**Background**

A survey contractor sends two-person crews to inspect power lines and pipelines far from mains power. Battery aircraft come down too often for the work. The contractor needs a petrol-electric quadcopter with four folding arms. The crews carry it in a van and look after it with ordinary hand tools.

**Goals**

- Carry a 3 kg payload for 2 hours on one fill.
- Supply 2,000 W continuously at 48 V.
- If the engine stops, stay in controlled flight for at least 3 minutes, so that the pilot can land.
- Fold and unfold without tools, propellers fitted. Folded, it fits within 1.2 m by 1.2 m and 750 mm of height.
- Let the crew reach the parts that need regular attention without lifting out the engine.

**Constraints**

- Volume: 60 aircraft a year.
- Dry mass: 12.8 kg, without fuel and payload.
- Payloads hang below the aircraft on four M4 screws at the corners of a 50 mm square. They are up to 180 mm high and must not touch the ground, even in a hard landing.
- Landing: a 100 mm drop onto level ground at full take-off mass, and a 100 N sideways snag at one ground contact.
- Weather: IP43, from -20 to 40 °C.
- Sites lie up to 1,000 m above sea level, and the full payload is wanted there too.
- Fuel is ordinary petrol with two-stroke oil.

# The design

## What two hours with 3 kg demands

I size for 19.4 kg at take-off: 3 kg of payload, 2.2 kg of fuel (3 litres) and the aircraft. Each rotor then lifts 19.4 × 9.81 / 4 = 48 N in hover. For climbs and gusts I allow 95 N, twice that.

A drop of 100 mm sets the landing load. If the landing gear gives 35 mm, the peak is about 1,480 N, or 370 N a foot (740 × 0.035 ≈ 190 × 0.135 J). That is 76 m/s² on everything aboard.

## Choices that fix the layout

| Choice | Taken | Rejected, and why |
|---|---|---|
| Propellers | 32 inch, hover on 1,870 W | 26 inch: 1,870 × 32/26 = 2,300 W, more than the generator gives |
| Motor diagonal | 1,400 mm | 1,150 mm just keeps the blades apart, but they reach to 169 mm from the centre, where the cowl stands at about 180 |
| Fold | sideways, 120° | downward: the front arms reach 444 mm past a hinge 379 mm above ground |
| Rain | open cowl over a closed deck | sealed cowl: the engine needs about 30 l/s of air |
| Legs | glass-filled nylon | aluminium of the same section is about ten times stiffer, so it cannot give 35 mm |

The engine stands over the deck, the control electronics lie between two plates 56 mm apart, and tank and payload hang below.

## From petrol to thrust

A 38 cc two-stroke gives 2.8 kW at 10,000 rpm. The generator sits directly on the crank and also starts the engine. A belt would add bearings and a tensioner. At its rated 2.2 N m it takes 2.2 × 1,047 = 2.3 kW from the shaft, and about 2.05 kW reaches the bus after some 250 W of losses; 2.2 kW there takes about 2.34 N m, slightly over the rating. Its stator is screwed to the crankcase, so its steady torque does not load the rubber mounts.

The stator's press fit is 0.07 mm on 40. From 20 to -20 °C the aluminium carrier shrinks about 0.018 mm more than the steel, and 0.05 remains.

Each rotor needs 1.8 N m at 2,100 rpm in hover, against 2 N m rated, and 3.4 N m at 2,900 rpm for full thrust, which is the motor's peak. There is no gearing. Each 60 A controller draws 25 A from the bus at most.

Two six-cell packs in series hold 44.4 V × 4 Ah = 178 Wh. They cover peaks and a landing without the engine.

## An arm that folds but stays stiff

Full thrust bends the inner tube most at its outer clamp: 95 N × 520 mm = 49 N m. A 30 × 1 mm tube has a section modulus of 639 mm³, so it sees 77 MPa; 6061-T6 yields near 276.

At the fold the moment is 95 × 375 = 36 N m. The joint tries to open about the top edge of its face, 18.5 mm up, so hinge and latch share 1.9 kN. The 4 mm catch pin, in double shear, sees about 39 MPa.

A sprung hook locks the joint. A detent pin goes in only over a seated hook, and the same pin holds the folded arm. Blades are first turned along their arms, and the arms fold together.

## Keeping water and petrol off the electronics

The upper plate drains over its rim and has a grommet or seal round every lead but one: the packs' minus lead passes a sleeve with 0.1 mm of gap inside it and 0.2 mm round it, which silicone fills. Above it the units are potted or covered and the balance plugs are sealed; the packs' power plugs are not, so the rain test must include them. The pack straps run under their tray, not through the deck.

A 1 mm wire must stay out, and the lower plate's windows are up to 104 mm wide. Mesh with 0.8 mm openings is glued over them, and rubber rings hold the fuel hose and the level sender's lead clear of its cut wires. The controller boxes breathe through slots 0.8 mm high at both ends, since a single 5 mm slot would let the wire in. Silicone closes the boxes' lead openings, and the grommet in each outer tube, round the leads.

The tank's floor slopes to a sump. It hangs 7 mm below the frame, which leaves room for screw heads and swelling.

A fan on the crank drives air through the fins and out of the hood's back. At 30 l/s through 1,300 mm² it moves at 23 m/s.

## Pieces, materials and processes at 60 a year

| Pieces | Material | Process and what it asks |
|---|---|---|
| Centre plates | 7075-T6, 1.5 mm | laser-cut, flat |
| Arm tubes | 6061-T6 | sawn stock, drilled |
| Fold sockets, latches | 7075-T6 | milled |
| Root clamps, leg mounts, motor clamps, controller boxes | 6061-T6 | milled, rounded inner corners; the boxes' air slots with a 0.8 mm cutter |
| Frame posts, hangers | 6061-T6 | turned from 8 mm bar |
| Frame panels, payload tray | phenolic laminate | laser-cut |
| Leg shells | PA6-GF30 | injection-moulded halves, welded |
| Feet | natural rubber | moulded |
| Tank | HDPE | rotationally moulded, 3 mm wall, rounded edges |
| Cowl, nose | ASA | thermoformed, sides drafted 3° |
| Hood, top housing, pack tray | ASA | printed |
| Eye bezels | resin | printed |
| Brackets, muffler guard, shroud | 5052-H32 | laser-cut and bent |

Bought: engine, generator, motors, propellers, speed controllers, packs, rectifier, flight controller, radio, muffler, carburettor, rubber mounts and stainless mesh, cut to shape.

## Wires through a moving joint

All arm leads run inside the tubes. A braided sleeve covers them at the fold, and three loose turns in the outer tube pay out the 55 mm that folding takes. Each arm's power plug is keyed. The fuel hose runs in one length from pickup to carburettor.

## Building it and opening it again

1. Build the arms complete with motors, and close their lead openings with silicone.
2. Glue the mesh to the lower plate and fit leg mounts, saddles, posts and boards; slide the arms in and clamp them.
3. Fit end and corner panels, then the deck.
4. Lead the fuel hose and the level sender's lead up through their rings; hang tank and tray; fit the legs.
5. Set the generating set on its rubbers; add cowl, shroud, muffler and hood.
6. Plug up through the open sides, then close them.
7. Fit packs, nose and propellers.

The nose slides off after two screws and bares the packs. The hood lifts off for the spark plug.

## Check against the brief

| Target | Verdict |
|---|---|
| 3 kg for 2 h | to be tested; 3 litres is an estimate, and the tank takes about 5.8 |
| 2,000 W at 48 V | to be tested; estimated 2,200 W at sea level, 2,040 W at 1,000 m; **missed** up there at 40 °C, where thinner air costs more than the 2% to spare, until the stronger engine and generator are in |
| 3 min without engine | 178 Wh / 1.9 kW = 5.6 min from full packs; to be tested at -20 °C |
| Fold without tools, 1.2 m square | met: 1.08 m square, propellers on |
| Height 750 mm | 677 mm now; to be checked again with the longer legs and larger engine, which have 73 mm between them |
| Service access | met for packs (two screws), spark plug (four) and air filter, which stands outside the hood on a band clamp; not shown for the fuel filter: it fits through the filler neck, but how the crew draws it there on its hose has to be worked out |
| 60 a year | the processes suit 60 aircraft and 240 legs; hours per aircraft aren't worked out yet; not costed |
| Petrol with two-stroke oil | met for the two-stroke engine, HDPE tank and NBR seals; a petrol-proof material for the hose must still be specified |
| Dry mass 12.8 kg | **missed**: 19.4 - 3 - 2.2 = 14.2 kg |
| Payload pattern, 180 mm high | pattern met; height to be tested: tray 236 mm up, about 201 after the legs give, and the tray itself may bend down some 20 mm in a hard landing, which leaves almost nothing, and the tray's stress under 3 × 76 = 228 N is still to be calculated; the tank leaves under 6 mm above the two front holes, so thin nuts go in there from the side |
| 100 mm drop, 100 N snag | to be tested on the longer legs, under the heavier aircraft; the present ones see about 66 MPa in the drop, and more when cold or dry nylon gives less than 35 mm |
| IP43, -20 to 40 °C | to be tested in rain, heat and frost, with the controllers' cooling through their narrow slots; mesh and slots open 0.8 mm, less than the 1 mm wire that the 4 keeps out |
| Full payload at 1,000 m | to be tested: hover takes about 1,990 W of 2,040 at 19.4 kg, and any extra fuel reserve uses up that margin; **missed** on a hot day, when payload or fuel must come off. A stronger engine and generator must go in, sized for 40 °C at 1,000 m with that reserve aboard; their mass adds to the dry mass and takes the payload's last ground clearance, so the legs must grow too |

Trade-offs I accept, except the excess mass, which stays open:

- Carbon laminate in tubes, plates, legs and shells would save an estimated 1.3 kg, nearly the whole excess. I take metal and plastics that can be clamped, drilled and replaced simply. Will the contractor accept 14.2 kg plus what the stronger engine and generator and the longer legs add, or pay for carbon, which still leaves at least 12.9 kg? Carbon legs must be slim enough to give 35 mm, and the housing over the satellite receiver must stay plastic, because carbon blocks its signal.
- The leg moulds are heavy tooling for 240 legs a year. They buy low mass and give.
- At 15° tail down the fuel pickup may draw air below about 0.75 litres, so a flight that may need that angle carries it as a reserve on top of the 3 litres, about 0.55 kg more.

The model that follows still lacks the stronger engine and generator, and the longer legs. I won't release it for series until both are in, the tests in the table are passed and the contractor has answered on mass.

design.py (build123d, millimetres) builds the pieces and their assembly, and ends with product, the parts list, where each made piece names the folder of its shop programs. Its other words: bodies: what moves as one, the first standing still; joins: how the copies of a body hold; joints: a tree, each at 0 in the pose drawn; stops: copies that meet at the end of a range; loops: pins that close a linkage; springs: their two ends; cables: drawn only; order: each copy with the way it comes from, and how far; show: about six seconds of the product at work; carries: the load of its use; yearly: how many are made in a year; spec: the ratings, loads, sizes and flows of such a product; drives: what moves each axis; tools: tool points with their payload; balances: it walks, flies, swims or balances. Part 1 of 4:

FILE: design.py
"""Petrol-electric quadcopter with four folding arms. The nose points to -y."""
import math
from functools import cache

from build123d import *


# ---------------------------------------------------------------- sizes
# Arms. Along an arm, x runs outward, y anticlockwise and z up from the tube's axis.
ARM_ANGLES = (-135, -45, 45, 135)  # front left, front right, rear right, rear left
ARM_Z, FOLD_AT, MOTOR_AT = 379, 325, 700
TUBE_D, TUBE_WALL, TUBE_ROOT = 30, 1, 104
GROMMET_AT, GROMMET_HOLE = -55, 12
COIL_SPAN, COIL_R, COIL_TURNS = (-235, -105), 9, 3  # of the leads in the outer tube, from the motor's axis
SLEEVE_D, SLEEVE_SPAN, SLEEVE_LANE = 8.5, (-45, 85), 2  # braided sleeve round the leads, from the fold's split face: it covers all that folding draws out

PLATE_T, LOWER_T, FRAME_GAP = 1.5, 1.5, 56
FRAME_X, FRAME_Y, FRAME_CUT = 152, 204, 84
MESH_T, MESH_ROOT, MESH_HOLES = 0.5, (145, 42), (9, 12)  # wire of 0.25 with openings of 0.8, drawn as a plain sheet; place along the arm and side of a root mesh; holes for the fuel hose and the sender's lead
MESH_PLAN = (((-92, 106), (-52, 52)), ((-56, 56), (48, 112)), ((-16, 56), (-154, -48)), ((-44, 44), (-192, -150)), ((-144, -90), (-32, 32)))  # it laps each window by 4
SENDER_WAY, HOSE_RING, SENDER_RING = (-75, -4), (16, 6, 2), (20, 2, 2)
FLOOR_Z, ROOF_Z = ARM_Z - FRAME_GAP / 2, ARM_Z + FRAME_GAP / 2
DECK_Z, BELLY_Z = ROOF_Z + PLATE_T, FLOOR_Z - LOWER_T
PANEL_T, PANEL_H, PANEL_IN, CHEEK_AT = 1.5, FRAME_GAP - 0.4, 2, 190
END_HALF, SIDE_HALF, CHEEK_SPAN = 66, 118, (-21.4, 95)
END_POSTS, SIDE_POSTS, CHEEK_POSTS = (-45, 45), (-100, 100), (55,)  # each panel is screwed to its posts, and comes off for service
PANEL_POST, PANEL_POST_THREAD, PANEL_SCREW_Z = (6, 47), 8, (-14, 14)  # side and length of the square bar
SWITCH_Z, SWITCH_SHAFT, SWITCH_SCREWS, SWITCH_BODY, SWITCH_BODY_Z, SWITCH_STUDS = -4, 6, (42, 36), (50, 46, 30), 2, (12, 10)  # studs: from the middle, and their length
SWITCH_KNOB_D, SWITCH_KNOB_POINT = 28, 17
LAMP_AT, LAMP_HOLE = (84, 16), 8.1
BUTTON_Y, BUTTON_HOLE = -66, 22.2  # the start button, in the left panel
CLAMP_AT, CLAMP_T, CLAMP_W, CLAMP_PITCH, CLAMP_GAP = (115, 175), 10, 46, 38, 1
CAP_EAR, CAP_CROWN, CAP_PITCH, CLAMP_THREADS = 13, 25, 15, (12, 10)  # threads: for the clamp bolts, for the plates' screws
ROOT_PIN = (3, 14, 13.5)  # diameter, length and height of its tip: it keeps the motor's axis upright
POST_D, POST_THREAD, POST_AT, HANGER_AT = 8, 12, (58, 186), (64, 150)

# Legs
LEG_AT, LEG_BORE, LEG_D, LEG_WALL, LEG_TOP, LEG_BOLT_Z, LEG_BOLT_HOLE, KNEE_Z = 209, 25, 24.8, 3, -20, -37, 4.3, 284
LEG_ROWS = ((209, KNEE_Z, LEG_D), (211, 262, LEG_D), (224, 237, 24.5), (247, 214, 22.5), (273, 190, 20), (314, 145, 17), (346, 99, 14), (367, 56, 11.5), (373, 39, 10))
LEG_END_PLAY = 0.5  # under the socket's floor, so that the leg lines up on its bolt
LEG_BOSS_D, SEAM_LIP, SEAM_SHEAR, SEAM_WELD, SEAM_LEAD = 9, 1.7, 0.3, 2, 0.6  # shear joint: the left shell's lip, the tongue's interference, the depth that is welded, and the lead-in
FOOT_D, FOOT_NECK, TOE_D, TOE_LEAN, TOE_LENGTH = 30, 23, LEG_ROWS[-1][2], 15, 25
MOUNT_D, MOUNT_BORE, MOUNT_SPAN, MOUNT_FLANGE, MOUNT_SILL, MOUNT_SCREWS, MOUNT_THREAD = 35, 30.2, (180, 228), 12, -27.5, (8, -21.5), 11.5
SOCKET_D, SOCKET_END, SOCKET_STEP, SOCKET_FLATS = 30, -64, -18, 28
PINCH_W, PINCH_OUT, PINCH_H, PINCH_AT, PINCH_SLIT, SLIT_H = 14, 24, 18, (20.3, -55), 2.5, 40

# Fold joint, about the middle of its split face
FOLD_D, FOLD_END_D, FOLD_LENGTH, FOLD_STEP, FOLD_SEAT, FOLD_WAY, GLUE_BORE = 37, 33.5, 65, 48, 23, 27, 30.2
FOLD_RANGE, FOLD_SCREW_AT, FOLD_SCREW_SEAT, LUG_L, LUG_FILLET = 120, 33, 18, 19, 2.6
HINGE_Y, KNUCKLE_R, FORK_IN, FORK_OUT, HINGE_D, BUSH_D = -26, 6, 10, 17, 6, 8
STOP_ARM, STOP_D, FORK_REACH = 13, 5, 13.5  # the tongue meets the stop pin this far from the hinge; the fork reaches this far past it
FOLD_SEAL, FOLD_GROOVE = (31, 1.5), (2, 1.15)  # O-ring that seals the split and keeps the latch taut; width and depth of its groove
LATCH_AT, CATCH_AT, LATCH_PIN, LATCH_W, LATCH_LUG, LATCH_OUT, LATCH_RANGE = (-10, 25), (10, 25.5), 4, 10, 11, 30, 13
LATCH_TAIL, LATCH_UNDER, LATCH_PLAY, LATCH_HOOK, SPRING_AT, SPRING_SEATS = 34, 1, 0.15, -1.8, -18, (16.5, 29)
LATCH_HEEL, LATCH_FLOOR = (5, 8.4), 18.3  # the heel rests on a flat between the lugs, and keeps the spring seated while the arm is folded
SPRING_D, SPRING_WIRE, SPRING_FREE, SPRING_COILS = 5.5, 0.7, 15.5, 7
LATCH_BACK, SAFETY_PIN, SAFETY_HOLE, SAFETY_OUT, SAFETY_PULL = 7.5, (4, 35), 4.1, 38.5, 36  # the pin goes in only over a seated hook
SAFETY_AT = (12, LATCH_AT[1] + LATCH_BACK + LATCH_PLAY + SAFETY_PIN[0] / 2)
PARK_ARM = 10  # this far from the hinge, the same pin goes through fork and tongue and holds the arm folded

# Motor pod, about the motor's axis
POD_D, POD_SPAN, POD_FLANGE, POD_PIN = 36, (-40, 35), (17, 19), 4
BOX_SPAN, BOX_W, BOX_TOP, BOX_R, BOX_WALL, BOX_LID, BOX_GATE = (-40, 56), 54, 37, 8, 2, 3, 12
BOX_SCREWS, BOX_THREAD = [(x, y) for x in (-32, 48) for y in (-22.5, 22.5)], 8
BOX_VENTS, BOX_VENT_H, BOX_VENT_Z = (((0,), 24), ((-9.5, 9.5), 8)), 0.8, range(22, 33, 2)  # slots in the outer and the inner end: places and length; too low for a 1 mm wire
POD_LUG_W, POD_LUG_Z, POD_LUG_END, POD_PINCH, POD_PINCH_Z, POD_SLIT = 13, -28, 22, (-33, -8.5, 16), -23.5, 1.5
WINDOW_SPAN, WINDOW_H, EAR_AT, EAR_W, EAR_FACE, POD_FILLET, REGISTER_H = (8, 29), 24, 42, 11, 17.1, 3.2, 0.8
DOME_ROWS = ((23, 15.5, -24.5, 16.6), (35, 18, -28, 16.6), (44, 19.5, -27, 16.6), (53, 19, -22.5, 16.6), (61, 15.5, -15.5, 15.5), (66.5, 10, -8, 12), (69, 4, -1, 7))  # x, half width, bottom, top
CHIN_TOP = -12  # of the part of the dome that reaches back under the clamp
AERIAL_AT, AERIAL_TOP, AERIAL_LENGTH = 39, -62, 72
MOTOR_D, MOTOR_H, MOTOR_PCD, MOTOR_PILOT, PROP_PCD, PROP_HUB, PROP_PLATE = 100, 35, 40, 20, 23, (40, 7), (38, 3)
PROP_ANGLES, PROP_WAYS = (-48, -135, -53, 25), (1, -1, 1, -1)  # 1: anticlockwise from above
BLADE_ROWS = ((12, 14, -14, 3.5, 3.5, 5.6), (30, 16, -17, 4.4, 2.4, 5.6), (55, 20, -27, 7, -3, 6), (85, 26, -40, 9, -15, 6), (120, 29, -45, 9, -19, 6), (170, 28, -42, 8.5, -14.5, 5.2), (230, 24, -35, 8, -7, 4.2),
              (290, 19, -28, 7.5, -1, 3.2), (345, 14, -22, 7, 2, 2.4), (385, 9, -17, 6.6, 3.6, 1.8), (406, 1, -13, 6.1, 4.5, 1.2))  # 32 x 11 inch: radius, y and z of leading and trailing edge, thickness

# Tank and payload tray
TANK_GAP = 7  # room under the frame for screw heads, and for the tank to swell
TANK_TOP, TANK_WAIST, TANK_BOTTOM, SUMP_Z, TANK_WALL, TANK_R = BELLY_Z - TANK_GAP, 290, 268, 244, 3, 8
TANK_PARTING, TANK_DRAFT, TANK_CHAMFER = TANK_TOP - TANK_R, 1.2, 17
TANK_PLAN = ((65, -200), (125, -140), (125, 100), (42, 260))
SUMP_X, SUMP_Y, TAIL_SLOPE = 45, (-95, -35), 15  # the floor is a funnel that leans no less than the craft does in flight
BAFFLE_Y, BAFFLE_HALF, SEAT_R, REAR_SEAT = 47, 40, 15, 302  # a baffle that also ties roof to floor; the recessed seats on which the tank hangs
TANK_WAY, NECK_Y, NECK_D, NECK_PITCH, NECK_THREAD, NECK_H = 12, 229, 32, 4, 13, 18  # the filler neck has a GL 32 thread, DIN 168
NECK_FLANGE, NECK_HOLE, MOUTH_D = (40, 3), 25, 21  # it is spin-welded into the tank's roof
HOSE_AT, SENDER_AT, PORT_D = (95, -27), (0, -22), 16  # the sender stands at the edge of the sump, and reads to the last decilitre
CLUNK, CLUNK_Y = (13, 15), sum(SUMP_Y) / 2  # the weighted pickup lies in the middle of the sump
TRAY_Z, TRAY_T, TRAY_HALF, TRAY_RAIL, WICK_X, WASHER, TANK_PAD = 236, 5, 91, 20, 83, (26, 2), (36, 14, 10)

COWL_T, COWL_R, COWL_TOP, COWL_DRAFT = 1.7, 5, 545, 3
COWL_WASHER, BEZEL_GLUE, HOOD_GAP = (7, 3.2, 1), 0.4, 0.5  # the formed skin's outer side strays: soft washers, the bezels' glue and a gap under the hood take that up
COWL_X, COWL_Y, COWL_NOSE, COWL_GAP = 147, 203, 67, 0.4
BROW, CROWN, SHOULDER_Z = (53, 190, 510), (86, 135), 487
FAN_SLOTS, SLOT_W = (((19, 420), (54, 443)), ((14, 429), (38, 461)), ((5, 432), (20, 483))), 4
EYE = ((-44, 44), (-44, 27), (23, 50), (31, 76))  # along and up the cheek, from the middle of its rim
EYE_R, EYE_LIP = 3, 1.6
SEAM_Y, SEAM_GAP = -80, 0.4  # the nose slides off here, and lays the packs and the fuse open
HATCH_X, HATCH_Y, HATCH_SIDE = 64, 70, (123, 34)
MUFFLER_GAP = (132, 80)  # beside the muffler the plastic gives way to a metal guard
NOSE_SCREW_Y, COWL_SCREW_Y, COWL_SCREW_Z, BRACKET = (-102,), (-66, 88), 17, (16, 29, 24, 3, 4)  # bracket: width, foot, height, thickness, bend radius
BRACKET_X, BRACKET_HOLES = COWL_X - COWL_T / math.cos(math.radians(COWL_DRAFT)), (16, 24)
HOOD_T, HOOD_TOP, HOOD_BASE, HOOD_ROOF = 1.6, 645, (84, -134, 78), (68, -72, 66)  # half width, front, back
HOOD_SCREWS, HOOD_FOOT, NUT_PLATE = ((76, -66), (76, 60)), 3, (12, 20, 4)
GUARD_T, GUARD_HALF, GUARD_Z, GUARD_LAP, GUARD_HOLE = 1, 79, (624, 591, 531), (18, 3), (30, 15)  # its top and two bends; its lap, from the cowl's shoulder; half the hole for the exhaust
GUARD_EARS, GUARD_NOTCH, GUARD_CUTS = (-70, 61), (-50, 18), (21, 15)  # cuts: depth beside the ears and between them
GUARD_EAR_SCREWS, GUARD_LAP_SCREWS, GUARD_NUT_HOLE = ((-62, 52), 8), ((-55, 55), 8.3), 4.2  # along y, and from the guard's top or the cowl's shoulder
HOOD_NOTCH, KNOB_AT, BLISTER = (30, 580), (-28, 622), (96, 38, 592)  # the blister over the carburettor: its end, half width and top
HOOD_OPEN_X, HOOD_OPEN_Z = 46, 606  # the hood is cut away round the cooling air's outlet and beside the muffler
SHIELD_T, SHIELD_Z, SHIELD_Y, SHIELD_LEG, SHIELD_NUT_HOLE = 1, 637, (-46, 14), 26, 5.4
RECEIVER_Y, RECEIVER_LEAD = -16, (24, -56)
HOUSING_H, HOUSING_BASE, HOUSING_ROOF, HOUSING_SCREWS = 32, (44, -69, 30), (35, -42, 20), (-63, 24)

# Generating set, about the middle of the crank, whose axis is y
CRANK_Z, BORE, STROKE, ROD_L, EXHAUST_Z, INTAKE_Z, PORT_X, CASE_Y, HEAD_Z = 494, 40, 30, 56, 66, 58, 54, 36, 104
CRADLE_T, RUBBER, RUBBER_AT, FOOT_AT = 4, (25, 25), (78, 55), (26, 13)
CRADLE_Z = DECK_Z + RUBBER[1]
CARRIER_PCD, CARRIER_T, STATOR_Y, STATOR_D, HUB_L, SHAFT_D, KEY = 84, 4, (52, 79), (40, 76), 16, 10, (3, 12)
LEAD_X, LEAD_D, LEAD_CLAMP, LEAD_CLAMP_Z, LEAD_SCREWS = (-5, 0, 5), 4, (32, 6, 7), -42.5, (-12, 12)  # the phase leads leave along the carrier, 8 from the rotor
RING_D, RING_T, RING_END, RING_PRESS, RING_FLAT = 86, 2, 88, 0.06, 0.3  # the magnets' steel ring lies outside the bell's spigot, so that heat tightens it
BELL_Y, BELL_BORE, BELL_HUB, BELL_BACK, TAPER, TAPER_D = (81, 99), 75, 22, 2, 1 / 5, 12  # the bell is the flywheel: 10 kN from the nut makes its taper hold 28 N m
BELL_VANES, BELL_VENTS = (8, 20, 87), (16, 7, 93)  # vanes: count, inner radius and edge; vents: count, diameter and place
FAN_Y, FAN_D, FAN_T, FAN_H, FAN_BLADES, MAGNET_AT = -38, 96, 3, 19, 10, 42
DUCT_D, DUCT_AT, DUCT_L, DUCT_WALL, DUCT_EARS, DUCT_EAR_T, DUCT_INLET = 124, (-7, -3), 24, 1.2, 67, 6, 64  # the scroll lies off the fan's axis, so that it widens from 6 to 20 the way that the fan turns
FIN, FINS, FIN_PITCH, FIN_FLOOR, HEAD_PCD = (50, 32, 1.4), 13, 4.6, 46, 38  # fin: half width, half length and thickness
NECK_WALL, NECK_RELIEF, PORT_FLANGE = 3, 9, 5  # the fins stand back from each port's neck, so that the air of every gap passes over or under it
SHROUD_T, SHROUD_R, SHROUD_HALF, SHROUD_Y, SHROUD_LOW, PLUG_HOLE = 0.6, 1, FIN[0] + 1, (-40, 86), 47, 22  # it leads the fan's air through the fins and out of the hood's back
DUCT_HALF = SHROUD_HALF - 0.2
RAMP_Y, RAMP_L, RAMP_ANGLE, RAMP_FLANGE, RAMP_RIVETS, RIVET_HOLE = 33, 55, 16, 12, ((14, 7), (42, 7)), 2.6  # the shroud's floor, behind the fins
ADVANCE, THRUST_RING = 28, (16, 10.05, 1.2)  # degrees before top dead centre; DIN 988 support ring between the shoulder and the fan
PULSE_AT, PULSE_D = (7.5, -10), 3.5  # the crankcase's pulses work the carburettor's fuel pump
INTAKE_D, CARB_X, CARB_BOLTS, EXHAUST_BOLTS, THROTTLE_X, SERVO_Z, LEVER_L, LEVER_Y, THROTTLE_RANGE = 14, (74, 106), 15.5, 20, 84, -14, 14, (16, 20), 75
SERVO_FOOT, SERVO_HOLES, SERVO_FACE = ((77, -7), (101, -7)), (75.5, 103.5), 9
MUFFLER_AT, MUFFLER_D, MUFFLER_L, GASKET_T, FILTER_X, FILTER_D = (-128, 71), 82, 120, 0.5, (112, 183), 42

# Electrics
PCB_T, STANDOFF_H, STANDOFF_HOLE = 1.6, 8, 4.2
PCB_Z = BELLY_Z + STANDOFF_H
BUS_BOARD, BUS_CUT, BUS_HOLES, BUS_PLUG_AT, BUS_SIGNAL_AT = 108, 22, [(48, 0), (0, 48), (-48, 0), (0, -48)], 37, (40, 17)
BUS_LOOM_X, BUS_TERMINALS, TERMINAL, LUG = 29, ((8, -25), (-8, -25), (0, 37)), (10, 8, 7.5), (1.2, 7.5, 20)  # terminal: side, height and thread; lug: thickness, barrel and reach
PIN_GRID, TERMINAL_HOLE, VH_PITCH, VH_HOLE, VH_ROW = 2.54, 1.5, 3.96, 1.7, 0.55  # row: of a VH header's pins, from its middle
ECU_BOARD, ECU_X, ECU_HOLES, XH_PITCH, BUS_LOOM_WAYS = (84, 52), -118, [(x, y) for x in (-37, 37) for y in (-21, 21)], 2.5, 8
# Place and number of ways: no two XH plugs on the craft are alike
ECU_PLUGS = {"Engine connector": ((15, -19), 10), "Link connector": ((20, 19), 7), "Panel connector": ((-21, 19), 6), "Monitor connector": ((-15, -19), 5), "Stop connector": ((-2, 19), 2)}
PACK, PACK_Y, STRAP_X, STRAP_W, PACK_FLOOR = (122, 44, 48), -128, 36, 16, 3
STRAP_WAY = (STRAP_W + 1, 1.4)  # width and height of each strap's tunnel under the tray's floor
PACK_PLUG, PACK_RECESS, PACK_POLE = (28, 13, 22), 10, 7  # QS8
MONITOR, MONITOR_AT, MONITOR_WAY, MONITOR_SCREW, BALANCE_PLUGS = (22, 42, 24), (-86, -139), (-84, -152), (-86, -126), ((-91, -130), (-81, -130))
PLUS_WAY, RECTIFIER_WAYS, RECEIVER_WAY = (72, -104), ((-20, 100), (0, 100)), (108, -52)  # grommets in the deck
POWER_WAYS, POWER_LEAD, ENTRY_X, ENTRY_Y, ENTRY_W = (PLUS_WAY, *RECTIFIER_WAYS), 5, -99, (-23, 33), 12  # the split seal over the engine board lets plugs through
ENTRY_LEADS = {"monitor": (-15, 3), "head": (5, 2), "servo": (10, 2), "speed": (15, 2), "ignition": (20, 3), "rectifier": (25, 2.4)}  # y and diameter
FUSE, FUSE_AT, FUSE_PITCH = (18, 46, 16), (84, -134), 30
RECTIFIER_Y, RECTIFIER_HOLES = 150, [(x, y) for x in (-38, 38) for y in (-22, 22)]
PILOT_AT, RADIO_AT, REGULATOR_AT, IGNITION_AT, TAPE_T = (123, 0), (0, 140), (-36, -128), (120, 42), 3

PRESS, BUSH_PRESS = 0.02, 0.03  # interference of dowels and of the hinge's bush
PITCH = {2: 0.4, 2.5: 0.45, 3: 0.5, 4: 0.7, 5: 0.8, 8: 1.25}
X, Y, Z = Vector(1, 0, 0), Vector(0, 1, 0), Vector(0, 0, 1)
CUT, UP, DOWN = Mode.SUBTRACT, (Align.CENTER, Align.CENTER, Align.MIN), (Align.CENTER, Align.CENTER, Align.MAX)


# ---------------------------------------------------------------- shared features
def polar(r, angle):
    return r * math.cos(math.radians(angle)), r * math.sin(math.radians(angle))


def circle_of(pcd, count=4, start=45):
    return [polar(pcd / 2, start + 360 * k / count) for k in range(count)]


def corners(x, y):
    return [(a * x, b * y) for b in (-1, 1) for a in (-1, 1)]


def facing(at, way, x_dir=None):
    return Location(Plane(origin=at, x_dir=x_dir, z_dir=way))


def section_x(x):
    """Sketch plane across x, drawn in y and z."""
    return Plane.YZ.offset(x)


def section_y(y):
    """Sketch plane across y, drawn in x and z; it faces -y."""
    return Plane.XZ.offset(-y)


def boss(d, at, way, length, mode=Mode.ADD):
    add(Solid.make_cylinder(d / 2, length, Plane(origin=at, z_dir=way)), mode=mode)


def hole(d, at, way, depth, lead=0.0):
    """A round hole, with a lead-in chamfer at its mouth."""
    boss(d, at, way, depth, CUT)
    if lead:
        add(Solid.make_cone(d / 2 + lead, d / 2, lead, Plane(origin=at, z_dir=way)), mode=CUT)


def tapped(d, at, way, depth):
    """A blind thread, with its tap drill running on."""
    hole(d, at, way, depth)
    hole(d - PITCH[d], at, way, depth + 3 * PITCH[d])


def block(x, y, z, mode=Mode.ADD):
    """A box between two values on each axis."""
    add(Solid.make_box(abs(x[1] - x[0]), abs(y[1] - y[0]), abs(z[1] - z[0]), Plane((min(x), min(y), min(z)))), mode=mode)


def outline(points, plane=Plane.XY, r=0.0):
    """A polygon with rounded corners; a third number in a point is that corner's own radius."""
    with BuildSketch(plane) as sketch:
        Polygon(*[p[:2] for p in points], align=None)
        for p in points:
            if radius := p[2] if len(p) > 2 else r:
                fillet(sketch.vertices().sort_by_distance((*p[:2], 0))[0], radius)
    return sketch.sketch


def oblong(x, y, r, plane=Plane.XY):
    return outline([(x[0], y[0]), (x[1], y[0]), (x[1], y[1]), (x[0], y[1])], plane, r)


def spun(profile, axis=Axis.Z, mode=Mode.ADD):
    """Revolves (radius, place along the axis) points."""
    plane = {"Z": Plane.XZ, "Y": Plane.XY, "X": Plane.YX}["XYZ"[[abs(v) for v in axis.direction].index(1)]]
    revolve(outline(profile, Plane(axis.position, plane.x_dir, plane.z_dir)), axis, mode=mode)


def roots(sketch, radius):
    """The corners of a sketch where lugs meet a round body."""
    return [v for v in sketch.vertices() if abs(math.hypot(v.X, v.Y) - radius) < 1e-4 and abs(v.Y) > 1e-4]


def creases(part):
    """The edges at which two faces meet at an angle."""
    normals = {}
    for face in part.faces():
        for edge in face.edges():
            normals.setdefault(edge, []).append(face.normal_at(edge @ 0.5))
    return [edge for edge, sides in normals.items() if sides[0].get_angle(sides[-1]) > 20]


def facet(a, b, c, inside):
    """The plane through three corners, facing away from a point inside."""
    a, normal = Vector(a), (Vector(b) - Vector(a)).cross(Vector(c) - Vector(a))
    return Plane(a, z_dir=normal if normal.dot(a - Vector(inside)) > 0 else -normal)


def faceted(planes, radius, wall=0.0):
    """The body inside the planes, with all edges rounded; with a wall, the room inside it."""
    with BuildPart() as body:
        Box(2000, 2000, 2000)
        for plane in planes:
            split(bisect_by=plane.offset(-radius), keep=Keep.BOTTOM)
        offset(amount=radius - wall, kind=Kind.ARC)
    return body.part


def sheet_section(points, t, r, plane):
    """A bent strip from the corners of the face that lies on the right of their run; r is the radius inside each bend."""
    ways = [(Vector(b) - Vector(a)).normalized() for a, b in zip(points, points[1:])]
    left = [Vector(-w.Y, w.X) for w in ways]
    shifts = [left[0], *((a + b) / (1 + a.dot(b)) for a, b in zip(left, left[1:])), left[-1]]
    radii = [(0, 0), *((r + t, r) if a.dot(b) > 0 else (r, r + t) for a, b in zip(left, ways[1:])), (0, 0)]
    far = [(p[0] + t * s.X, p[1] + t * s.Y, radius) for p, s, (_, radius) in zip(points, shifts, radii)]
    return outline([(*p, radius) for p, (radius, _) in zip(points, radii)] + far[::-1], plane)


# ---------------------------------------------------------------- centre frame
def on_arm(angle, x, y):
    place = Vector(x, y).rotate(Axis.Z, angle)
    return place.X, place.Y


CHEEK_HANDS = (1, -1, 1, -1)  # the side of each arm on which its cheek panel lies
CLAMP_BOLTS = [on_arm(a, x, s * CLAMP_PITCH / 2) for a in ARM_ANGLES for x in CLAMP_AT for s in (-1, 1)]
DECK_SCREWS = [on_arm(a, x, s * CAP_PITCH / 2) for a in ARM_ANGLES for x in CLAMP_AT for s in (-1, 1)]
STANDOFFS = BUS_HOLES + [(ECU_X - y, x) for x, y in ECU_HOLES]
POST_IN = PANEL_T + PANEL_POST[0] / 2
PANEL_POSTS = [(x, s * (FRAME_Y - PANEL_IN - POST_IN), 90 * s) for s in (-1, 1) for x in END_POSTS] + [(s * (FRAME_X - PANEL_IN - POST_IN), y, 90 - 90 * s) for s in (-1, 1) for y in SIDE_POSTS]
PANEL_POSTS += [(*on_arm(a, CHEEK_AT - POST_IN, hand * y), a) for a, hand in zip(ARM_ANGLES, CHEEK_HANDS) for y in CHEEK_POSTS]  # place, and the way that each faces
BRACKETS = [(s, y) for y in NOSE_SCREW_Y + COWL_SCREW_Y for s in (-1, 1)]
PACK_SCREWS = [(s * (PACK[0] / 2 + 7), PACK_Y) for s in (-1, 1)]
FUSE_SCREWS = [(FUSE_AT[0], FUSE_AT[1] + s * FUSE_PITCH / 2) for s in (-1, 1)]
STRAP_Y = PACK[1] + 2.5


def frame_sketch():
    """What both centre plates share: the outline and the holes for the frame posts."""
    half = [(FRAME_X - FRAME_CUT, -FRAME_Y), (FRAME_X, FRAME_CUT - FRAME_Y), (FRAME_X, FRAME_Y - FRAME_CUT), (FRAME_X - FRAME_CUT, FRAME_Y)]
    with BuildSketch() as plate:
        add(outline(half + [(-x, -y) for x, y in half], r=3))
        with Locations(*corners(*POST_AT)):
            Circle(2.25, mode=CUT)
    return plate.sketch


def entry_outline(grow, z=0.0):
    r = ENTRY_W / 2 + grow
    return oblong((ENTRY_X - r, ENTRY_X + r), (ENTRY_Y[0] - grow, ENTRY_Y[1] + grow), r - 1, Plane.XY.offset(z))


def make_lower_plate():
    with BuildPart() as part:
        with BuildSketch():
            add(frame_sketch())
            for places, d in ((CLAMP_BOLTS + corners(*HANGER_AT), 4.5), (STANDOFFS, STANDOFF_HOLE), ([p[:2] for p in PANEL_POSTS], 3.4)):
                with Locations(*places):
                    Circle(d / 2, mode=CUT)
            # lightening windows
            windows = [((-36, 36), (-36, 36)), ((-52, 52), (58, 108)), ((-12, 52), (-150, -62)), ((-40, 40), (-188, -162)), ((60, 102), (-48, 48)), ((-88, -60), (-48, 48)), ((-140, -98), (-28, 28))]
            for x, y in windows:
                add(oblong(x, y, 8), mode=CUT)
            with Locations(*[Location(polar(145, a), a) for a in ARM_ANGLES]):
                RectangleRounded(34, 34, 8, mode=CUT)
        extrude(amount=LOWER_T)
    return part.part


def make_floor_mesh():
    """Lies on the lower plate, over its middle windows."""
    with BuildPart() as part:
        with BuildSketch():
            for x, y in MESH_PLAN:
                add(oblong(x, y, 0))
            with Locations(*BUS_HOLES):
                Circle(STANDOFF_HOLE / 2 + 0.5, mode=CUT)
            for at, d in zip((HOSE_AT, SENDER_WAY), MESH_HOLES):
                with Locations(at):
                    Circle(d / 2, mode=CUT)
        extrude(amount=MESH_T)
    return part.part


def make_root_mesh():
    with BuildPart() as part:
        Box(MESH_ROOT[1], MESH_ROOT[1], MESH_T, align=UP)
    return part.part


def make_hose_ring():
    return ring(*HOSE_RING)


def make_sender_ring():
    return ring(*SENDER_RING)


def make_upper_plate():
    small = [(s * (BRACKET_X - x), y) for s, y in BRACKETS for x in BRACKET_HOLES] + [(x, y + RECTIFIER_Y) for x, y in RECTIFIER_HOLES] + PACK_SCREWS + FUSE_SCREWS + [MONITOR_SCREW]
    with BuildPart() as part:
        with BuildSketch():
            add(frame_sketch())
            for places, d in ((corners(*RUBBER_AT), 5.5), (DECK_SCREWS, 4.5), ((*POWER_WAYS, HOSE_AT, RECEIVER_WAY), GROMMET_HOLE), ([MONITOR_WAY], 9.4), (small, 3.4)):
                with Locations(*places):
                    Circle(d / 2, mode=CUT)
            add(entry_outline(0), mode=CUT)
        extrude(amount=PLATE_T)
    return part.part


def panel_sketch(span, posts):
    with BuildSketch() as panel:
        with Locations(((span[0] + span[1]) / 2, 0)):
            Rectangle(span[1] - span[0], PANEL_H)
        with Locations(*[(x, z) for x in posts for z in PANEL_SCREW_Z]):
            Circle(1.7, mode=CUT)
    return panel.sketch


def switch_holes():
    return [(x, y + SWITCH_BODY_Z) for x, y in corners(SWITCH_SCREWS[0] / 2, SWITCH_SCREWS[1] / 2)]


def make_front_panel():
    with BuildPart() as part:
        add(make_rear_panel())
        hole(SWITCH_SHAFT + 2, (0, SWITCH_Z, 0), Z, PANEL_T)
        with Locations(*switch_holes()):
            Hole(1.7)
    return part.part


def make_rear_panel():
    """Closed, for it stands between the filler and the electrics."""
    with BuildPart() as part:
        extrude(panel_sketch((-END_HALF, END_HALF), END_POSTS), PANEL_T)
    return part.part


def make_side_panel():
    with BuildPart() as part:
        extrude(panel_sketch((-SIDE_HALF, SIDE_HALF), SIDE_POSTS), PANEL_T)
    return part.part


def make_button_panel():
    with BuildPart() as part:
        add(make_side_panel())
        hole(BUTTON_HOLE, (BUTTON_Y, 0, 0), Z, PANEL_T)
    return part.part


def make_cheek_panel():
    with BuildPart() as part:
        with BuildSketch():
            add(panel_sketch(CHEEK_SPAN, CHEEK_POSTS))
            with Locations((0, -FRAME_GAP / 2)):
                SlotCenterToCenter(FRAME_GAP, MOUNT_D + 0.6, rotation=90, mode=CUT)
        extrude(amount=PANEL_T)
    return part.part


def make_lamp_panel():
    with BuildPart() as part:
        add(make_cheek_panel())
        hole(LAMP_HOLE, (*LAMP_AT, 0), Z, PANEL_T)
    return part.part


def make_panel_post():
    side, length = PANEL_POST
    with BuildPart() as part:
        Box(side, side, length, align=UP)
        tapped(3, (0, 0, 0), Z, PANEL_POST_THREAD)
        for z in PANEL_SCREW_Z:
            hole(3, (side / 2, 0, FRAME_GAP / 2 + z), -X, side)
    return part.part


def make_root_saddle():
    with BuildPart() as part:
        extrude(oblong((-CLAMP_W / 2, CLAMP_W / 2), (CLAMP_GAP / 2, FRAME_GAP / 2), 1), CLAMP_T / 2, both=True)
        Hole(TUBE_D / 2)
        for s in (-1, 1):
            hole(3.3, (s * CLAMP_PITCH / 2, 0, 0), Y, FRAME_GAP)
            hole(4, (s * CLAMP_PITCH / 2, CLAMP_GAP / 2, 0), Y, CLAMP_THREADS[0])
            hole(4, (s * CLAMP_PITCH / 2, FRAME_GAP / 2, 0), -Y, CLAMP_THREADS[1])
        with Locations(*[(s * MOUNT_SCREWS[0], -MOUNT_SCREWS[1]) for s in (-1, 1)]):
            Hole(2.25)
    return part.part


def make_root_cap():
    half = [(CLAMP_W / 2, CLAMP_GAP / 2, 1), (CLAMP_W / 2, CAP_EAR, 0.4), (CAP_CROWN / 2, CAP_EAR, 2.2), (CAP_CROWN / 2, FRAME_GAP / 2, 1)]
    with BuildPart() as part:
        extrude(outline(half + [(-x, y, r) for x, y, r in half[::-1]]), CLAMP_T / 2, both=True)
        Hole(TUBE_D / 2)
        for s in (-1, 1):
            hole(4.5, (s * CLAMP_PITCH / 2, 0, 0), Y, CAP_EAR)
            tapped(4, (s * CAP_PITCH / 2, FRAME_GAP / 2, 0), -Y, CLAMP_THREADS[1])
        hole(ROOT_PIN[0] - PRESS, (0, 0, 0), Y, FRAME_GAP / 2)
    return part.part


def pillar(length):
    r = POST_D / 2
    with BuildPart() as part:
        spun([(0, 0), (r - 0.4, 0), (r, 0.4), (r, length - 0.4), (r - 0.4, length), (0, length)])
        tapped(4, (0, 0, 0), Z, POST_THREAD)
        tapped(4, (0, 0, length), -Z, POST_THREAD)
    return part.part


def make_frame_post():
    return pillar(FRAME_GAP)


# ---------------------------------------------------------------- legs
def make_leg_mount():
    back, nose, r, s = *MOUNT_SPAN, MOUNT_D / 2, SOCKET_D / 2
    with BuildPart() as part:
        with BuildSketch(section_x(back)) as sleeve:
            Circle(r)
            add(oblong((-s, s), (SOCKET_STEP, 0), 0))
            fillet([v for v in roots(sleeve, r) if v.Y > SOCKET_STEP], 6.2)
        extrude(amount=nose - back)
        block((back, back + MOUNT_FLANGE), (-r, r), (MOUNT_SILL, 0))
        block((back, LEG_AT), (-s, s), (MOUNT_SILL, SOCKET_STEP))
        with BuildSketch() as plan:
            Circle(s)
            add(oblong((0, PINCH_OUT), (-PINCH_W / 2, PINCH_W / 2), 1.5))
            fillet(roots(plan, s), 6.2)
        extrude(Pos(LEG_AT, 0, SOCKET_END) * plan.sketch, SOCKET_STEP - SOCKET_END)
        block((LEG_AT + s, nose + 10), (-s, s), (SOCKET_END + PINCH_H, SOCKET_STEP), CUT)
        hole(MOUNT_BORE, (nose, 0, 0), -X, nose - back, 0.5)
        hole(LEG_BORE, (LEG_AT, 0, SOCKET_END), Z, LEG_TOP - SOCKET_END, 0.5)
        with BuildSketch(section_x(LEG_AT)):
            with Locations((0, SOCKET_END)):
                SlotCenterToCenter(2 * SLIT_H, PINCH_SLIT, rotation=90)
        extrude(amount=PINCH_OUT, mode=CUT)
        hole(3, (LEG_AT + PINCH_AT[0], 0, PINCH_AT[1]), Y, PINCH_W / 2)
        hole(3.4, (LEG_AT + PINCH_AT[0], 0, PINCH_AT[1]), -Y, PINCH_W / 2)
        hole(LEG_BOLT_HOLE, (LEG_AT, -s, LEG_BOLT_Z), Y, SOCKET_D)
        for side in (-1, 1):
            hole(9, (LEG_AT, side * SOCKET_FLATS / 2, LEG_BOLT_Z), Y * side, s)
            tapped(4, (back, side * MOUNT_SCREWS[0], MOUNT_SCREWS[1]), X, MOUNT_THREAD)
    return part.part


TOE_WAY = Vector(*polar(1, TOE_LEAN - 90))
TOE_ROOT = Vector(*LEG_ROWS[-1][:2])
FOOT_CENTRE = TOE_ROOT + TOE_WAY * ((TOE_ROOT.Y - FOOT_D / 2) / -TOE_WAY.Y)


def leg_sections(count=27):
    """Middle, direction and diameter of a leg below its socket, at even steps."""
    knee = Edge.make_spline([Vector(r, z) for r, z, _ in LEG_ROWS], [-Y, TOE_WAY], scale=False)
    path = Wire([Edge.make_line((LEG_AT, ARM_Z + SOCKET_END), (LEG_AT, KNEE_Z)), knee])
    marks = [path.param_at_point(Vector(r, z)) for r, z, _ in LEG_ROWS[:-1]]
    taper = list(zip([0, *marks, 1], [LEG_D, *(d for *_, d in LEG_ROWS)]))
    for k in range(count + 1):
        t = k / count
        (a, da), (b, db) = next(pair for pair in zip(taper, taper[1:]) if t <= pair[1][0])
        yield path.position_at(t), path.tangent_at(t), da + (db - da) * (t - a) / (b - a)


def leg_body(wall):
    """The leg's outside, or with a wall the room inside it. x is the radius from the aircraft's centre and y the height; the ends are flat cones, for draft."""
    top, mouth, r, toe = ARM_Z + LEG_TOP - LEG_END_PLAY - wall, ARM_Z + SOCKET_END, LEG_D / 2 - wall, TOE_D / 2 - wall
    with BuildPart() as body:
        for at, way, d in leg_sections():
            with BuildSketch(Plane(at, Z, way)):
                Circle(d / 2 - wall)
        loft()
        spun([(0, mouth), (r, mouth), (r, top - 1.4), (r - 1, top - 0.4), (0, top)], Axis((LEG_AT, 0, 0), Y))
        revolve(outline([(0, 0), (toe, 0), (toe, TOE_LENGTH - wall - 0.5), (0, TOE_LENGTH - wall)], Plane(TOE_ROOT, TOE_WAY.cross(Z), Z)), Axis(TOE_ROOT, TOE_WAY))
    return body.part


def seam_line(inset):
    """The leg's outline in the parting plane, so far inside its skin."""
    return section(leg_body(inset), Plane.XY, mode=Mode.PRIVATE).face()


def leg_shell(hand):
    """One of the two ultrasonically welded shells of a leg. The right one's tongue runs all round: its tip locates the shells, and its root, wider than the left one's step,
    melts into that as the lands close."""
    bolt = (LEG_AT, ARM_Z + LEG_BOLT_Z, 0)
    with BuildPart() as room:
        add(leg_body(LEG_WALL))
        for way in (Z, -Z):
            add(Solid.make_cone(LEG_BOSS_D / 2, LEG_BOSS_D / 2 + 0.2, LEG_D / 2, Plane(bolt, z_dir=way)), mode=CUT)
    with BuildPart() as seam:
        if hand > 0:
            extrude(seam_line(SEAM_LIP - SEAM_SHEAR), SEAM_WELD, -Z)
            extrude(Pos(0, 0, -SEAM_WELD) * seam_line(SEAM_LIP + 0.05), SEAM_LEAD, -Z)
            extrude(seam_line(LEG_WALL - 0.1), LEG_WALL, -Z, mode=CUT)
        else:
            extrude(seam_line(SEAM_LIP), SEAM_WELD + SEAM_LEAD + 0.2, -Z)
            boss(LEG_BOSS_D + 0.6, bolt, -Z, LEG_WALL, CUT)
    with BuildPart() as part:
        add(leg_body(0))
        add(room.part, mode=CUT)
        split(bisect_by=Plane.XY, keep=Keep.TOP if hand > 0 else Keep.BOTTOM)
        add(seam.part, mode=Mode.ADD if hand > 0 else CUT)
        add(Solid.make_cone(LEG_BOLT_HOLE / 2 + 0.15, LEG_BOLT_HOLE / 2, LEG_D / 2 + 0.1, Plane(bolt, z_dir=Z * hand)), mode=CUT)
    return part.part


def make_right_leg_shell():
    return leg_shell(1)


def make_left_leg_shell():
    return leg_shell(-1)


def make_foot():
    r = FOOT_D / 2
    with BuildPart() as part:
        Sphere(r)
        spun([(0, 10), (10.5, 10), (TOE_D / 2 + 1.2, FOOT_NECK), (0, FOOT_NECK)])
        hole(TOE_D + 0.1, (0, 0, FOOT_NECK), -Z, FOOT_NECK + TOE_LENGTH - (FOOT_CENTRE - TOE_ROOT).length, 0.4)
    return part.part


# ---------------------------------------------------------------- arms and fold joints
def tube(start, end):
    with BuildPart() as part:
        boss(TUBE_D, (start, 0, 0), X, end - start)
        hole(TUBE_D - 2 * TUBE_WALL, (start, 0, 0), X, end - start)
    return part.part


INNER_TUBE, OUTER_TUBE = (TUBE_ROOT, FOLD_AT - FOLD_SEAT), (FOLD_AT + FOLD_SEAT, MOTOR_AT + POD_SPAN[1])
INNER_TUBE_HOLES = (CLAMP_AT[0], FOLD_AT - FOLD_SCREW_AT)  # for the root pin and the socket's screw


def make_inner_tube():
    with BuildPart() as part:
        add(tube(*INNER_TUBE))
        for x in INNER_TUBE_HOLES:
            hole(3.1, (x, 0, 0), Z, TUBE_D)
    return part.part


def make_outer_tube():
    with BuildPart() as part:
        add(tube(*OUTER_TUBE))
        hole(3.1, (FOLD_AT + FOLD_SCREW_AT, 0, 0), Z, TUBE_D)
        hole(GROMMET_HOLE, (MOTOR_AT + GROMMET_AT, 0, 0), Z, TUBE_D)
        hole(POD_PIN + 0.1, (MOTOR_AT, -TUBE_D, 0), Y, 2 * TUBE_D)
    return part.part


def fold_socket(way, knuckles, reach, lug_end):
    """A tube socket that runs from the split face along way * x, with its hinge knuckles and two latch lugs."""
    r, e = FOLD_D / 2, FOLD_END_D / 2
    lugs = [(s * (LATCH_W / 2 + 0.1), s * LATCH_LUG)[::s] for s in (-1, 1)]
    with BuildPart() as part:
        with BuildSketch(section_x(0)) as head:
            Circle(r)
            for z in knuckles:
                add(oblong((HINGE_Y - reach, 0), z, 0))
            for z in lugs:
                add(oblong((0, lug_end), z, 1.5))
            fillet(roots(head, r), LUG_FILLET)
        extrude(amount=way * LUG_L)
        for start, end, radius in ((LUG_L, FOLD_STEP, r), (FOLD_STEP, FOLD_LENGTH, e)):
            with BuildSketch(section_x(way * start)):
                Circle(radius)
            extrude(amount=way * (end - start))
        for low, high in knuckles:
            with BuildSketch(Plane((0, HINGE_Y, low))):
                with BuildLine():
                    ThreePointArc((0, -KNUCKLE_R), (-way * KNUCKLE_R, 0), (0, KNUCKLE_R))
                    Line((0, KNUCKLE_R), (0, -KNUCKLE_R))
                make_face()
            extrude(amount=high - low, dir=Z)
        hole(FOLD_WAY, (0, 0, 0), way * X, FOLD_LENGTH, 0.8)
        hole(GLUE_BORE, (way * FOLD_LENGTH, 0, 0), -way * X, FOLD_LENGTH - FOLD_SEAT, 0.5)
        hole(7, (way * FOLD_SCREW_AT, 0, FOLD_SCREW_SEAT), Z, 2)
        hole(3, (way * FOLD_SCREW_AT, 0, 0), Z, r)
    return part.part


FORK = ((-FORK_OUT, -FORK_IN), (FORK_IN, FORK_OUT))
TONGUE = ((0.1 - FORK_IN, FORK_IN - 0.1),)
STOP_AT = Vector(0, HINGE_Y) + Vector(STOP_ARM, -KNUCKLE_R - STOP_D / 2).rotate(Axis.Z, -FOLD_RANGE)
PARK_AT = Vector(0, HINGE_Y) + Vector(PARK_ARM, 0).rotate(Axis.Z, -FOLD_RANGE)
SEAL_R = sum(FOLD_SEAL) / 2


def latch_floor(plane=Plane.XY):
    return oblong((-LUG_L - 5, 9), (-LATCH_W / 2 - 0.1, LATCH_W / 2 + 0.1), 4.2, plane)


def make_inner_socket():
    with BuildPart() as part:
        add(fold_socket(-1, FORK, FORK_REACH, LATCH_OUT))
        spun([(SEAL_R + s * FOLD_GROOVE[0] / 2, x) for s, x in ((-1, 0), (1, 0), (1, -FOLD_GROOVE[1]), (-1, -FOLD_GROOVE[1]))], Axis.X, CUT)
        hole(HINGE_D, (0, HINGE_Y, FORK_OUT), -Z, 2 * FORK_OUT, 0.3)
        hole(STOP_D - PRESS, STOP_AT + Z * FORK_OUT, -Z, 2 * FORK_OUT)
        hole(LATCH_PIN - PRESS, (*LATCH_AT, LATCH_LUG), -Z, 2 * LATCH_LUG)
        hole(SAFETY_HOLE, PARK_AT + Z * FORK_OUT, -Z, 2 * FORK_OUT)
        extrude(latch_floor(section_y(LATCH_FLOOR)), -LATCH_OUT, mode=CUT)
        hole(SPRING_D + 0.5, (LATCH_AT[0] + SPRING_AT, SPRING_SEATS[0], 0), Y, 3)
    return part.part


def make_outer_socket():
    with BuildPart() as part:
        add(fold_socket(1, TONGUE, KNUCKLE_R, SAFETY_OUT))
        hole(BUSH_D, (0, HINGE_Y, TONGUE[0][1]), -Z, 2 * FORK_IN, 0.3)
        hole(LATCH_PIN - PRESS, (*CATCH_AT, LATCH_LUG), -Z, 2 * LATCH_LUG)
        hole(SAFETY_HOLE, (*SAFETY_AT, LATCH_LUG), -Z, 2 * LATCH_LUG, 0.3)
        hole(SAFETY_HOLE, (PARK_ARM, HINGE_Y, FORK_IN), -Z, 2 * FORK_IN)
    return part.part


def make_latch():
    """A sprung hook about its pivot: the tail is pressed by thumb, and the ramp lets the catch pin click in."""
    reach, roof = (catch - pivot + LATCH_PIN / 2 + LATCH_PLAY for catch, pivot in zip(CATCH_AT, LATCH_AT))
    heel = [(x, LATCH_FLOOR - LATCH_AT[1], 0.8) for x in LATCH_HEEL]
    side = [(-LATCH_TAIL, LATCH_UNDER, 0.5), (-9, LATCH_UNDER, 3), (-3.5, -4.3, 4), (2.5, -4.3, 2), *heel, (10, roof, 3), (reach, roof, 1.6), (reach, LATCH_HOOK, 0.4),
            (reach + 1.6, LATCH_HOOK, 1), (reach + 11, 5, 1), (reach + 6, LATCH_BACK, 4), (-20, LATCH_BACK, 10), (-LATCH_TAIL, 6, 2)]
    with BuildPart() as part:
        extrude(outline(side), LATCH_W / 2, both=True)
        Hole(LATCH_PIN / 2 + 0.015)
        hole(SPRING_D + 0.5, (SPRING_AT, SPRING_SEATS[1] - LATCH_AT[1], 0), -Y, 5)
    return part.part


def make_latch_spring():
    with BuildPart() as part:
        Cylinder(SPRING_D / 2, SPRING_SEATS[1] - SPRING_SEATS[0], align=UP)
        Hole(SPRING_D / 2 - SPRING_WIRE)
    return part.part


def make_safety_pin():
    """A detent pin with a pull ring; its sprung ball and its lanyard are left out"""
    d, length = SAFETY_PIN
    with BuildPart() as part:
        spun([(0, -length), (d / 2 - 0.8, -length), (d / 2 - 0.02, 1 - length), (d / 2 - 0.02, 0), (3.5, 0), (3.5, 5), (0, 5)])
        with Locations(Location((8, 0, 3))):
            Torus(8, 0.6)
    return part.part


HINGE_GRIP, HINGE_SHANK, CLIP_GROOVE = 2 * FORK_OUT + 0.2, HINGE_D / 2 - 0.03, (5, 0.8)  # groove for a DIN 6799 clip
HINGE_PIN = [(0, 1.6), (4.6, 1.6), (5, 1.2), (5, 0), (HINGE_SHANK, 0), (HINGE_SHANK, -HINGE_GRIP), (CLIP_GROOVE[0] / 2, -HINGE_GRIP), (CLIP_GROOVE[0] / 2, -HINGE_GRIP - CLIP_GROOVE[1]),
             (HINGE_SHANK, -HINGE_GRIP - CLIP_GROOVE[1]), (HINGE_SHANK, -HINGE_GRIP - 2), (HINGE_SHANK - 0.5, -HINGE_GRIP - 2.5), (0, -HINGE_GRIP - 2.5)]


def make_fold_seal():
    with BuildPart() as part:
        Torus(SEAL_R, FOLD_SEAL[1] / 2)
    return part.part


def make_hinge_pin():
    with BuildPart() as part:
        spun(HINGE_PIN)
    return part.part


BUSH_L = 2 * FORK_IN - 0.4


def make_hinge_bush():
    r = (BUSH_D + BUSH_PRESS) / 2
    with BuildPart() as part:
        spun([(HINGE_D / 2, 0), (r - 0.3, 0), (r, 0.6), (r, BUSH_L), (HINGE_D / 2, BUSH_L)])
    return part.part


# ---------------------------------------------------------------- motor pods
def box_room(play=0.0):
    return (BOX_SPAN[0] + BOX_WALL + play, BOX_SPAN[1] - BOX_WALL - play), (-17.5 + play, 17.5 - play)


def pod_windows():
    near, far, h = *WINDOW_SPAN, WINDOW_H / 2
    with BuildSketch() as windows:
        for inner, outer in ((near, far), (-far, -near)):
            add(outline([(inner, -h, 11), (outer, -h, 4), (outer, h, 4), (inner, h, 11)]))
    return windows.sketch


def make_motor_clamp():
    r, (start, end), (under, top) = POD_D / 2, POD_SPAN, POD_FLANGE
    with BuildPart() as part:
        with BuildSketch(section_x(start)) as sleeve:
            Circle(r)
            add(oblong((-BOX_W / 2, BOX_W / 2), (under, top), 0))
            fillet(roots(sleeve, r), POD_FILLET)
        extrude(amount=end - start)
        with BuildSketch(section_x(start)) as lug:
            Circle(r)
            add(oblong((-POD_LUG_W / 2, POD_LUG_W / 2), (POD_LUG_Z, 0), 0))
            fillet(roots(lug, r), POD_FILLET)
        extrude(amount=POD_LUG_END - start)
        block((end, BOX_SPAN[1]), (-BOX_W / 2, BOX_W / 2), POD_FLANGE)
        with BuildSketch(Plane.XZ):  # ears for the dome or aerial holder
            add(outline([(end, -EAR_W / 2, 0), (EAR_AT + EAR_W / 2, -EAR_W / 2, EAR_W / 2 - 0.1), (EAR_AT + EAR_W / 2, EAR_W / 2, EAR_W / 2 - 0.1), (end, EAR_W / 2, 0)]))
        extrude(amount=EAR_FACE, both=True)
        extrude(oblong(BOX_SPAN, (-BOX_W / 2, BOX_W / 2), BOX_R), 50, both=True, mode=Mode.INTERSECT)
        extrude(oblong(*box_room(0.1), 4, Plane.XY.offset(top)), REGISTER_H)
        hole(TUBE_D, (start, 0, 0), X, EAR_AT + EAR_W - start, 0.5)
        extrude(Plane.XZ * pod_windows(), r, both=True, mode=CUT)
        block((start, end), (-POD_SLIT / 2, POD_SLIT / 2), (POD_LUG_Z, 0), CUT)
        for x in POD_PINCH:
            hole(3, (x, 0, POD_PINCH_Z), Y, POD_LUG_W / 2)
            hole(3.4, (x, 0, POD_PINCH_Z), -Y, POD_LUG_W / 2)
        hole(POD_PIN - PRESS, (0, -r, 0), Y, POD_D)
        hole(3.2, (EAR_AT, -r, 0), Y, POD_D)
        for x, y in BOX_SCREWS:
            hole(3.4, (x, y, under), Z, top - under)
    return part.part

def make_controller_box():
    low, roof = POD_FLANGE[1], BOX_TOP - BOX_LID
    base = Plane.XY.offset(low)
    with BuildPart() as part:
        extrude(oblong(BOX_SPAN, (-BOX_W / 2, BOX_W / 2), BOX_R, base), BOX_TOP - low)
        extrude(oblong(*box_room(), 4, base), roof - low, mode=CUT)
        extrude(oblong((-27, 43), (BOX_WALL - BOX_W / 2, BOX_W / 2 - BOX_WALL), 4, base), roof - low, mode=CUT)
        # Silicone fills both ways round the leads
        block((BOX_SPAN[0], 0), (-4, 4), (low, low + BOX_GATE), CUT)  # way in for the supply leads
        extrude(oblong((31.5, 36.5), (-6.5, 6.5), 2, base), BOX_TOP, mode=CUT)  # way out for the motor's leads
        for x, way, (places, length) in zip(BOX_SPAN[::-1], (-1, 1), BOX_VENTS):
            with BuildSketch(section_x(x)):
                with Locations(*[(y, z) for y in places for z in BOX_VENT_Z]):
                    SlotOverall(length, BOX_VENT_H)
            extrude(amount=way * BOX_WALL, mode=CUT)
        hole(MOTOR_PILOT, (0, 0, BOX_TOP), -Z, BOX_LID, 0.3)
        with Locations(*circle_of(MOTOR_PCD)):
            Hole(2.25)
        for x, y in BOX_SCREWS:
            tapped(3, (x, y, low), Z, BOX_THREAD)
    return part.part


def ear_seats():
    """Recesses for the motor clamp's ears, each with a pilot hole."""
    with BuildPart() as seats:
        with BuildSketch(Plane.XZ):
            SlotCenterPoint((POD_SPAN[1], 0), (EAR_AT, 0), EAR_W + 0.5)
        extrude(amount=POD_D, both=True)
        hole(TUBE_D - 0.1, (0, 0, 0), X, 60)
        boss(2.3, (EAR_AT, -POD_D / 2, 0), Y, POD_D)
    return seats.part


def make_lamp_dome():
    start = POD_SPAN[1]
    with BuildPart() as part:
        for wall, mode in ((0, Mode.ADD), (1.8, CUT)):
            for k, (x, half, low, high) in enumerate(DOME_ROWS):
                with BuildSketch(section_x(x - wall * k / (len(DOME_ROWS) - 1))):
                    with Locations((0, (low + high) / 2)):
                        Ellipse(half - wall, (high - low) / 2 - wall, rotation=0)
            loft(mode=mode)
        block((0, start), (-POD_D, POD_D), (CHIN_TOP, POD_D), CUT)
        hole(POD_D + 0.6, (start, 0, 0), -X, start)
        for s in (-1, 1):
            block((start, EAR_AT + 8), (s * 8.5, s * 15.6), (-7.5, 7.5))
        add(ear_seats(), mode=CUT)
        hole(20, (start, 0, 0), X, 3)  # seat of the lamp
    return part.part


def make_aerial_holder():
    start, r = POD_SPAN[1], POD_D / 2
    with BuildPart() as part:
        spun([(0, start), (r, start), (r, start + 14), (r - 5, start + 19), (0, start + 19)], Axis.X)
        spun([(0, -12), (14, -12), (13, -24), (8, AERIAL_TOP + 10), (8, AERIAL_TOP), (0, AERIAL_TOP)], Axis((AERIAL_AT, 0, 0), Z))
        hole(POD_D + 0.6, (start, 0, 0), -X, 20)
        block((start, BOX_SPAN[1]), (-r, r), (POD_FLANGE[0] - 0.4, r), CUT)
        add(ear_seats(), mode=CUT)
        hole(16, (start, 0, 0), X, 15)
        hole(6.5, (AERIAL_AT, 0, 0), -Z, -AERIAL_TOP)  # takes the aerial's stem, 6.35
    return part.part


def make_hub_plate():
    with BuildPart() as part:
        Cylinder(PROP_PLATE[0] / 2, PROP_PLATE[1], align=UP)
        Hole(3)
        with Locations(*circle_of(PROP_PCD)):
            Hole(1.7)
    return part.part


def make_motor_base():
    with BuildPart() as part:
        spun([(7.5, -1.5), (MOTOR_PILOT / 2 - 0.03, -1.5), (MOTOR_PILOT / 2 - 0.03, 0), (27, 0), (45, 7), (45, 8.5), (25, 6.5), (14, 6.5), (14, 27), (10.5, 27), (10.5, 22), (9, 22), (9, 8), (10.5, 8), (10.5, 3), (7.5, 3)])
        with PolarLocations(36, 8, 22.5):  # drain holes
            Hole(4)
        block((29, 38), (-7, 7), (0, 5))
        for x, y in circle_of(MOTOR_PCD):
            hole(4, (x, y, 0), Z, 6.5)
    return part.part


def make_motor_winding():
    with BuildPart() as part:
        spun([(14, 13), (32, 13), (32, 23), (14, 23)])
        with PolarLocations(22.5, 6):
            Hole(6)
        with Locations((0, 0, 18)):
            with PolarLocations(38, 36):
                Box(13, 4.6, 14)
    return part.part


def make_motor_bearing():
    """6801, 12 x 21 x 5, shielded."""
    with BuildPart() as part:
        spun([(6.02, 0), (7.4, 0), (7.4, 0.4), (9.2, 0.4), (9.2, 0), (10.5, 0), (10.5, 5), (9.2, 5), (9.2, 4.6), (7.4, 4.6), (7.4, 5), (6.02, 5)])
    return part.part


def make_motor_bell():
    r = MOTOR_D / 2
    with BuildPart() as part:
        spun([(0, 1.5), (7, 1.5), (7, 2.95), (6, 2.95), (6, 27.05), (7.2, 27.05), (7.2, 28), (20, 28), (20, 31), (r - 3, 27), (r - 3, 24), (r, 24), (r, 29), (r - 1, 30), (20, MOTOR_H), (4.97, MOTOR_H), (4.97, MOTOR_H + 5), (0, MOTOR_H + 5)])
        with BuildSketch(Plane.XY.offset(26.5)):
            with PolarLocations(0, 10):
                add(outline([(23, -4.5), (44.5, -11), (44.5, 11), (23, 4.5)], r=2.5))
        extrude(amount=10, mode=CUT)
        for x, y in circle_of(PROP_PCD):
            hole(3, (x, y, MOTOR_H), -Z, 7)
    return part.part


def make_magnet_ring():
    r = MOTOR_D / 2
    with BuildPart() as part:
        spun([(r - 2.4, 11), (r, 11), (r, 24), (r - 2.4, 24)])
        with Locations((0, 0, 17.5)):
            with PolarLocations(r - 3.5, 42):
                Box(2.6, 5.4, 11)
    return part.part


@cache
def make_propeller_ccw():
    with BuildPart() as blade:
        for r, lead, trail, z_lead, z_trail, t in BLADE_ROWS:
            camber = min(r / 120, 1) * (lead - trail) * 0.04
            with BuildSketch(section_x(r)):
                with BuildLine():
                    for side in (1, -1):
                        chord = [(0.5 - 0.5 * math.cos(a), side * math.sin(a)) for a in (k * math.pi / 6 for k in range(7))]
                        points = [(lead + (trail - lead) * c, z_lead + (z_trail - z_lead) * c + 4 * camber * c * (1 - c) + t * s * (0.62 - 0.3 * c)) for c, s in chord]
                        add(Edge.make_spline(points, parameters=list(range(7))))
                make_face()
        loft()
    with BuildPart() as part:
        Cylinder(PROP_HUB[0] / 2, PROP_HUB[1], align=UP)
        with PolarLocations(0, 2):
            add(blade.part)
        Hole(5)
        with Locations(*circle_of(PROP_PCD)):
            Hole(1.6)
    return part.part


def make_propeller_cw():
    with BuildPart() as part:
        add(make_propeller_ccw())
        mirror(about=Plane.XZ, mode=Mode.REPLACE)
    return part.part


def make_speed_controller():
    with BuildPart() as part:
        extrude(oblong((-27, 22), (-15, 15), 2), 10)
    return part.part


def make_grommet():
    """Silicone fills its bore round the leads."""
    with BuildPart() as groove:
        add(tube(-12, 12))
        hole(GROMMET_HOLE, (0, 0, 0), Z, TUBE_D)
    with BuildPart() as part:
        boss(TUBE_D + 2, (-12, 0, 0), X, 24)
        hole(TUBE_D - 4, (-12, 0, 0), X, 24)
        boss(GROMMET_HOLE + 2, (0, 0, 0), Z, TUBE_D, Mode.INTERSECT)
        add(groove.part, mode=CUT)
        Hole(5)
    return part.part


def make_tip_lamp():
    with BuildPart() as part:
        spun([(0, 0.5), (9.95, 0.5), (9.95, 3), (5, 3), (5, 8), (3, 11), (0, 12)], Axis.X)
    return part.part


def make_aerial():
    with BuildPart() as part:
        spun([(0, 10), (3.175, 10), (3.175, 0), (6.5, 0), (6.5, 3 - AERIAL_LENGTH), (4, -AERIAL_LENGTH), (0, -AERIAL_LENGTH)])
    return part.part
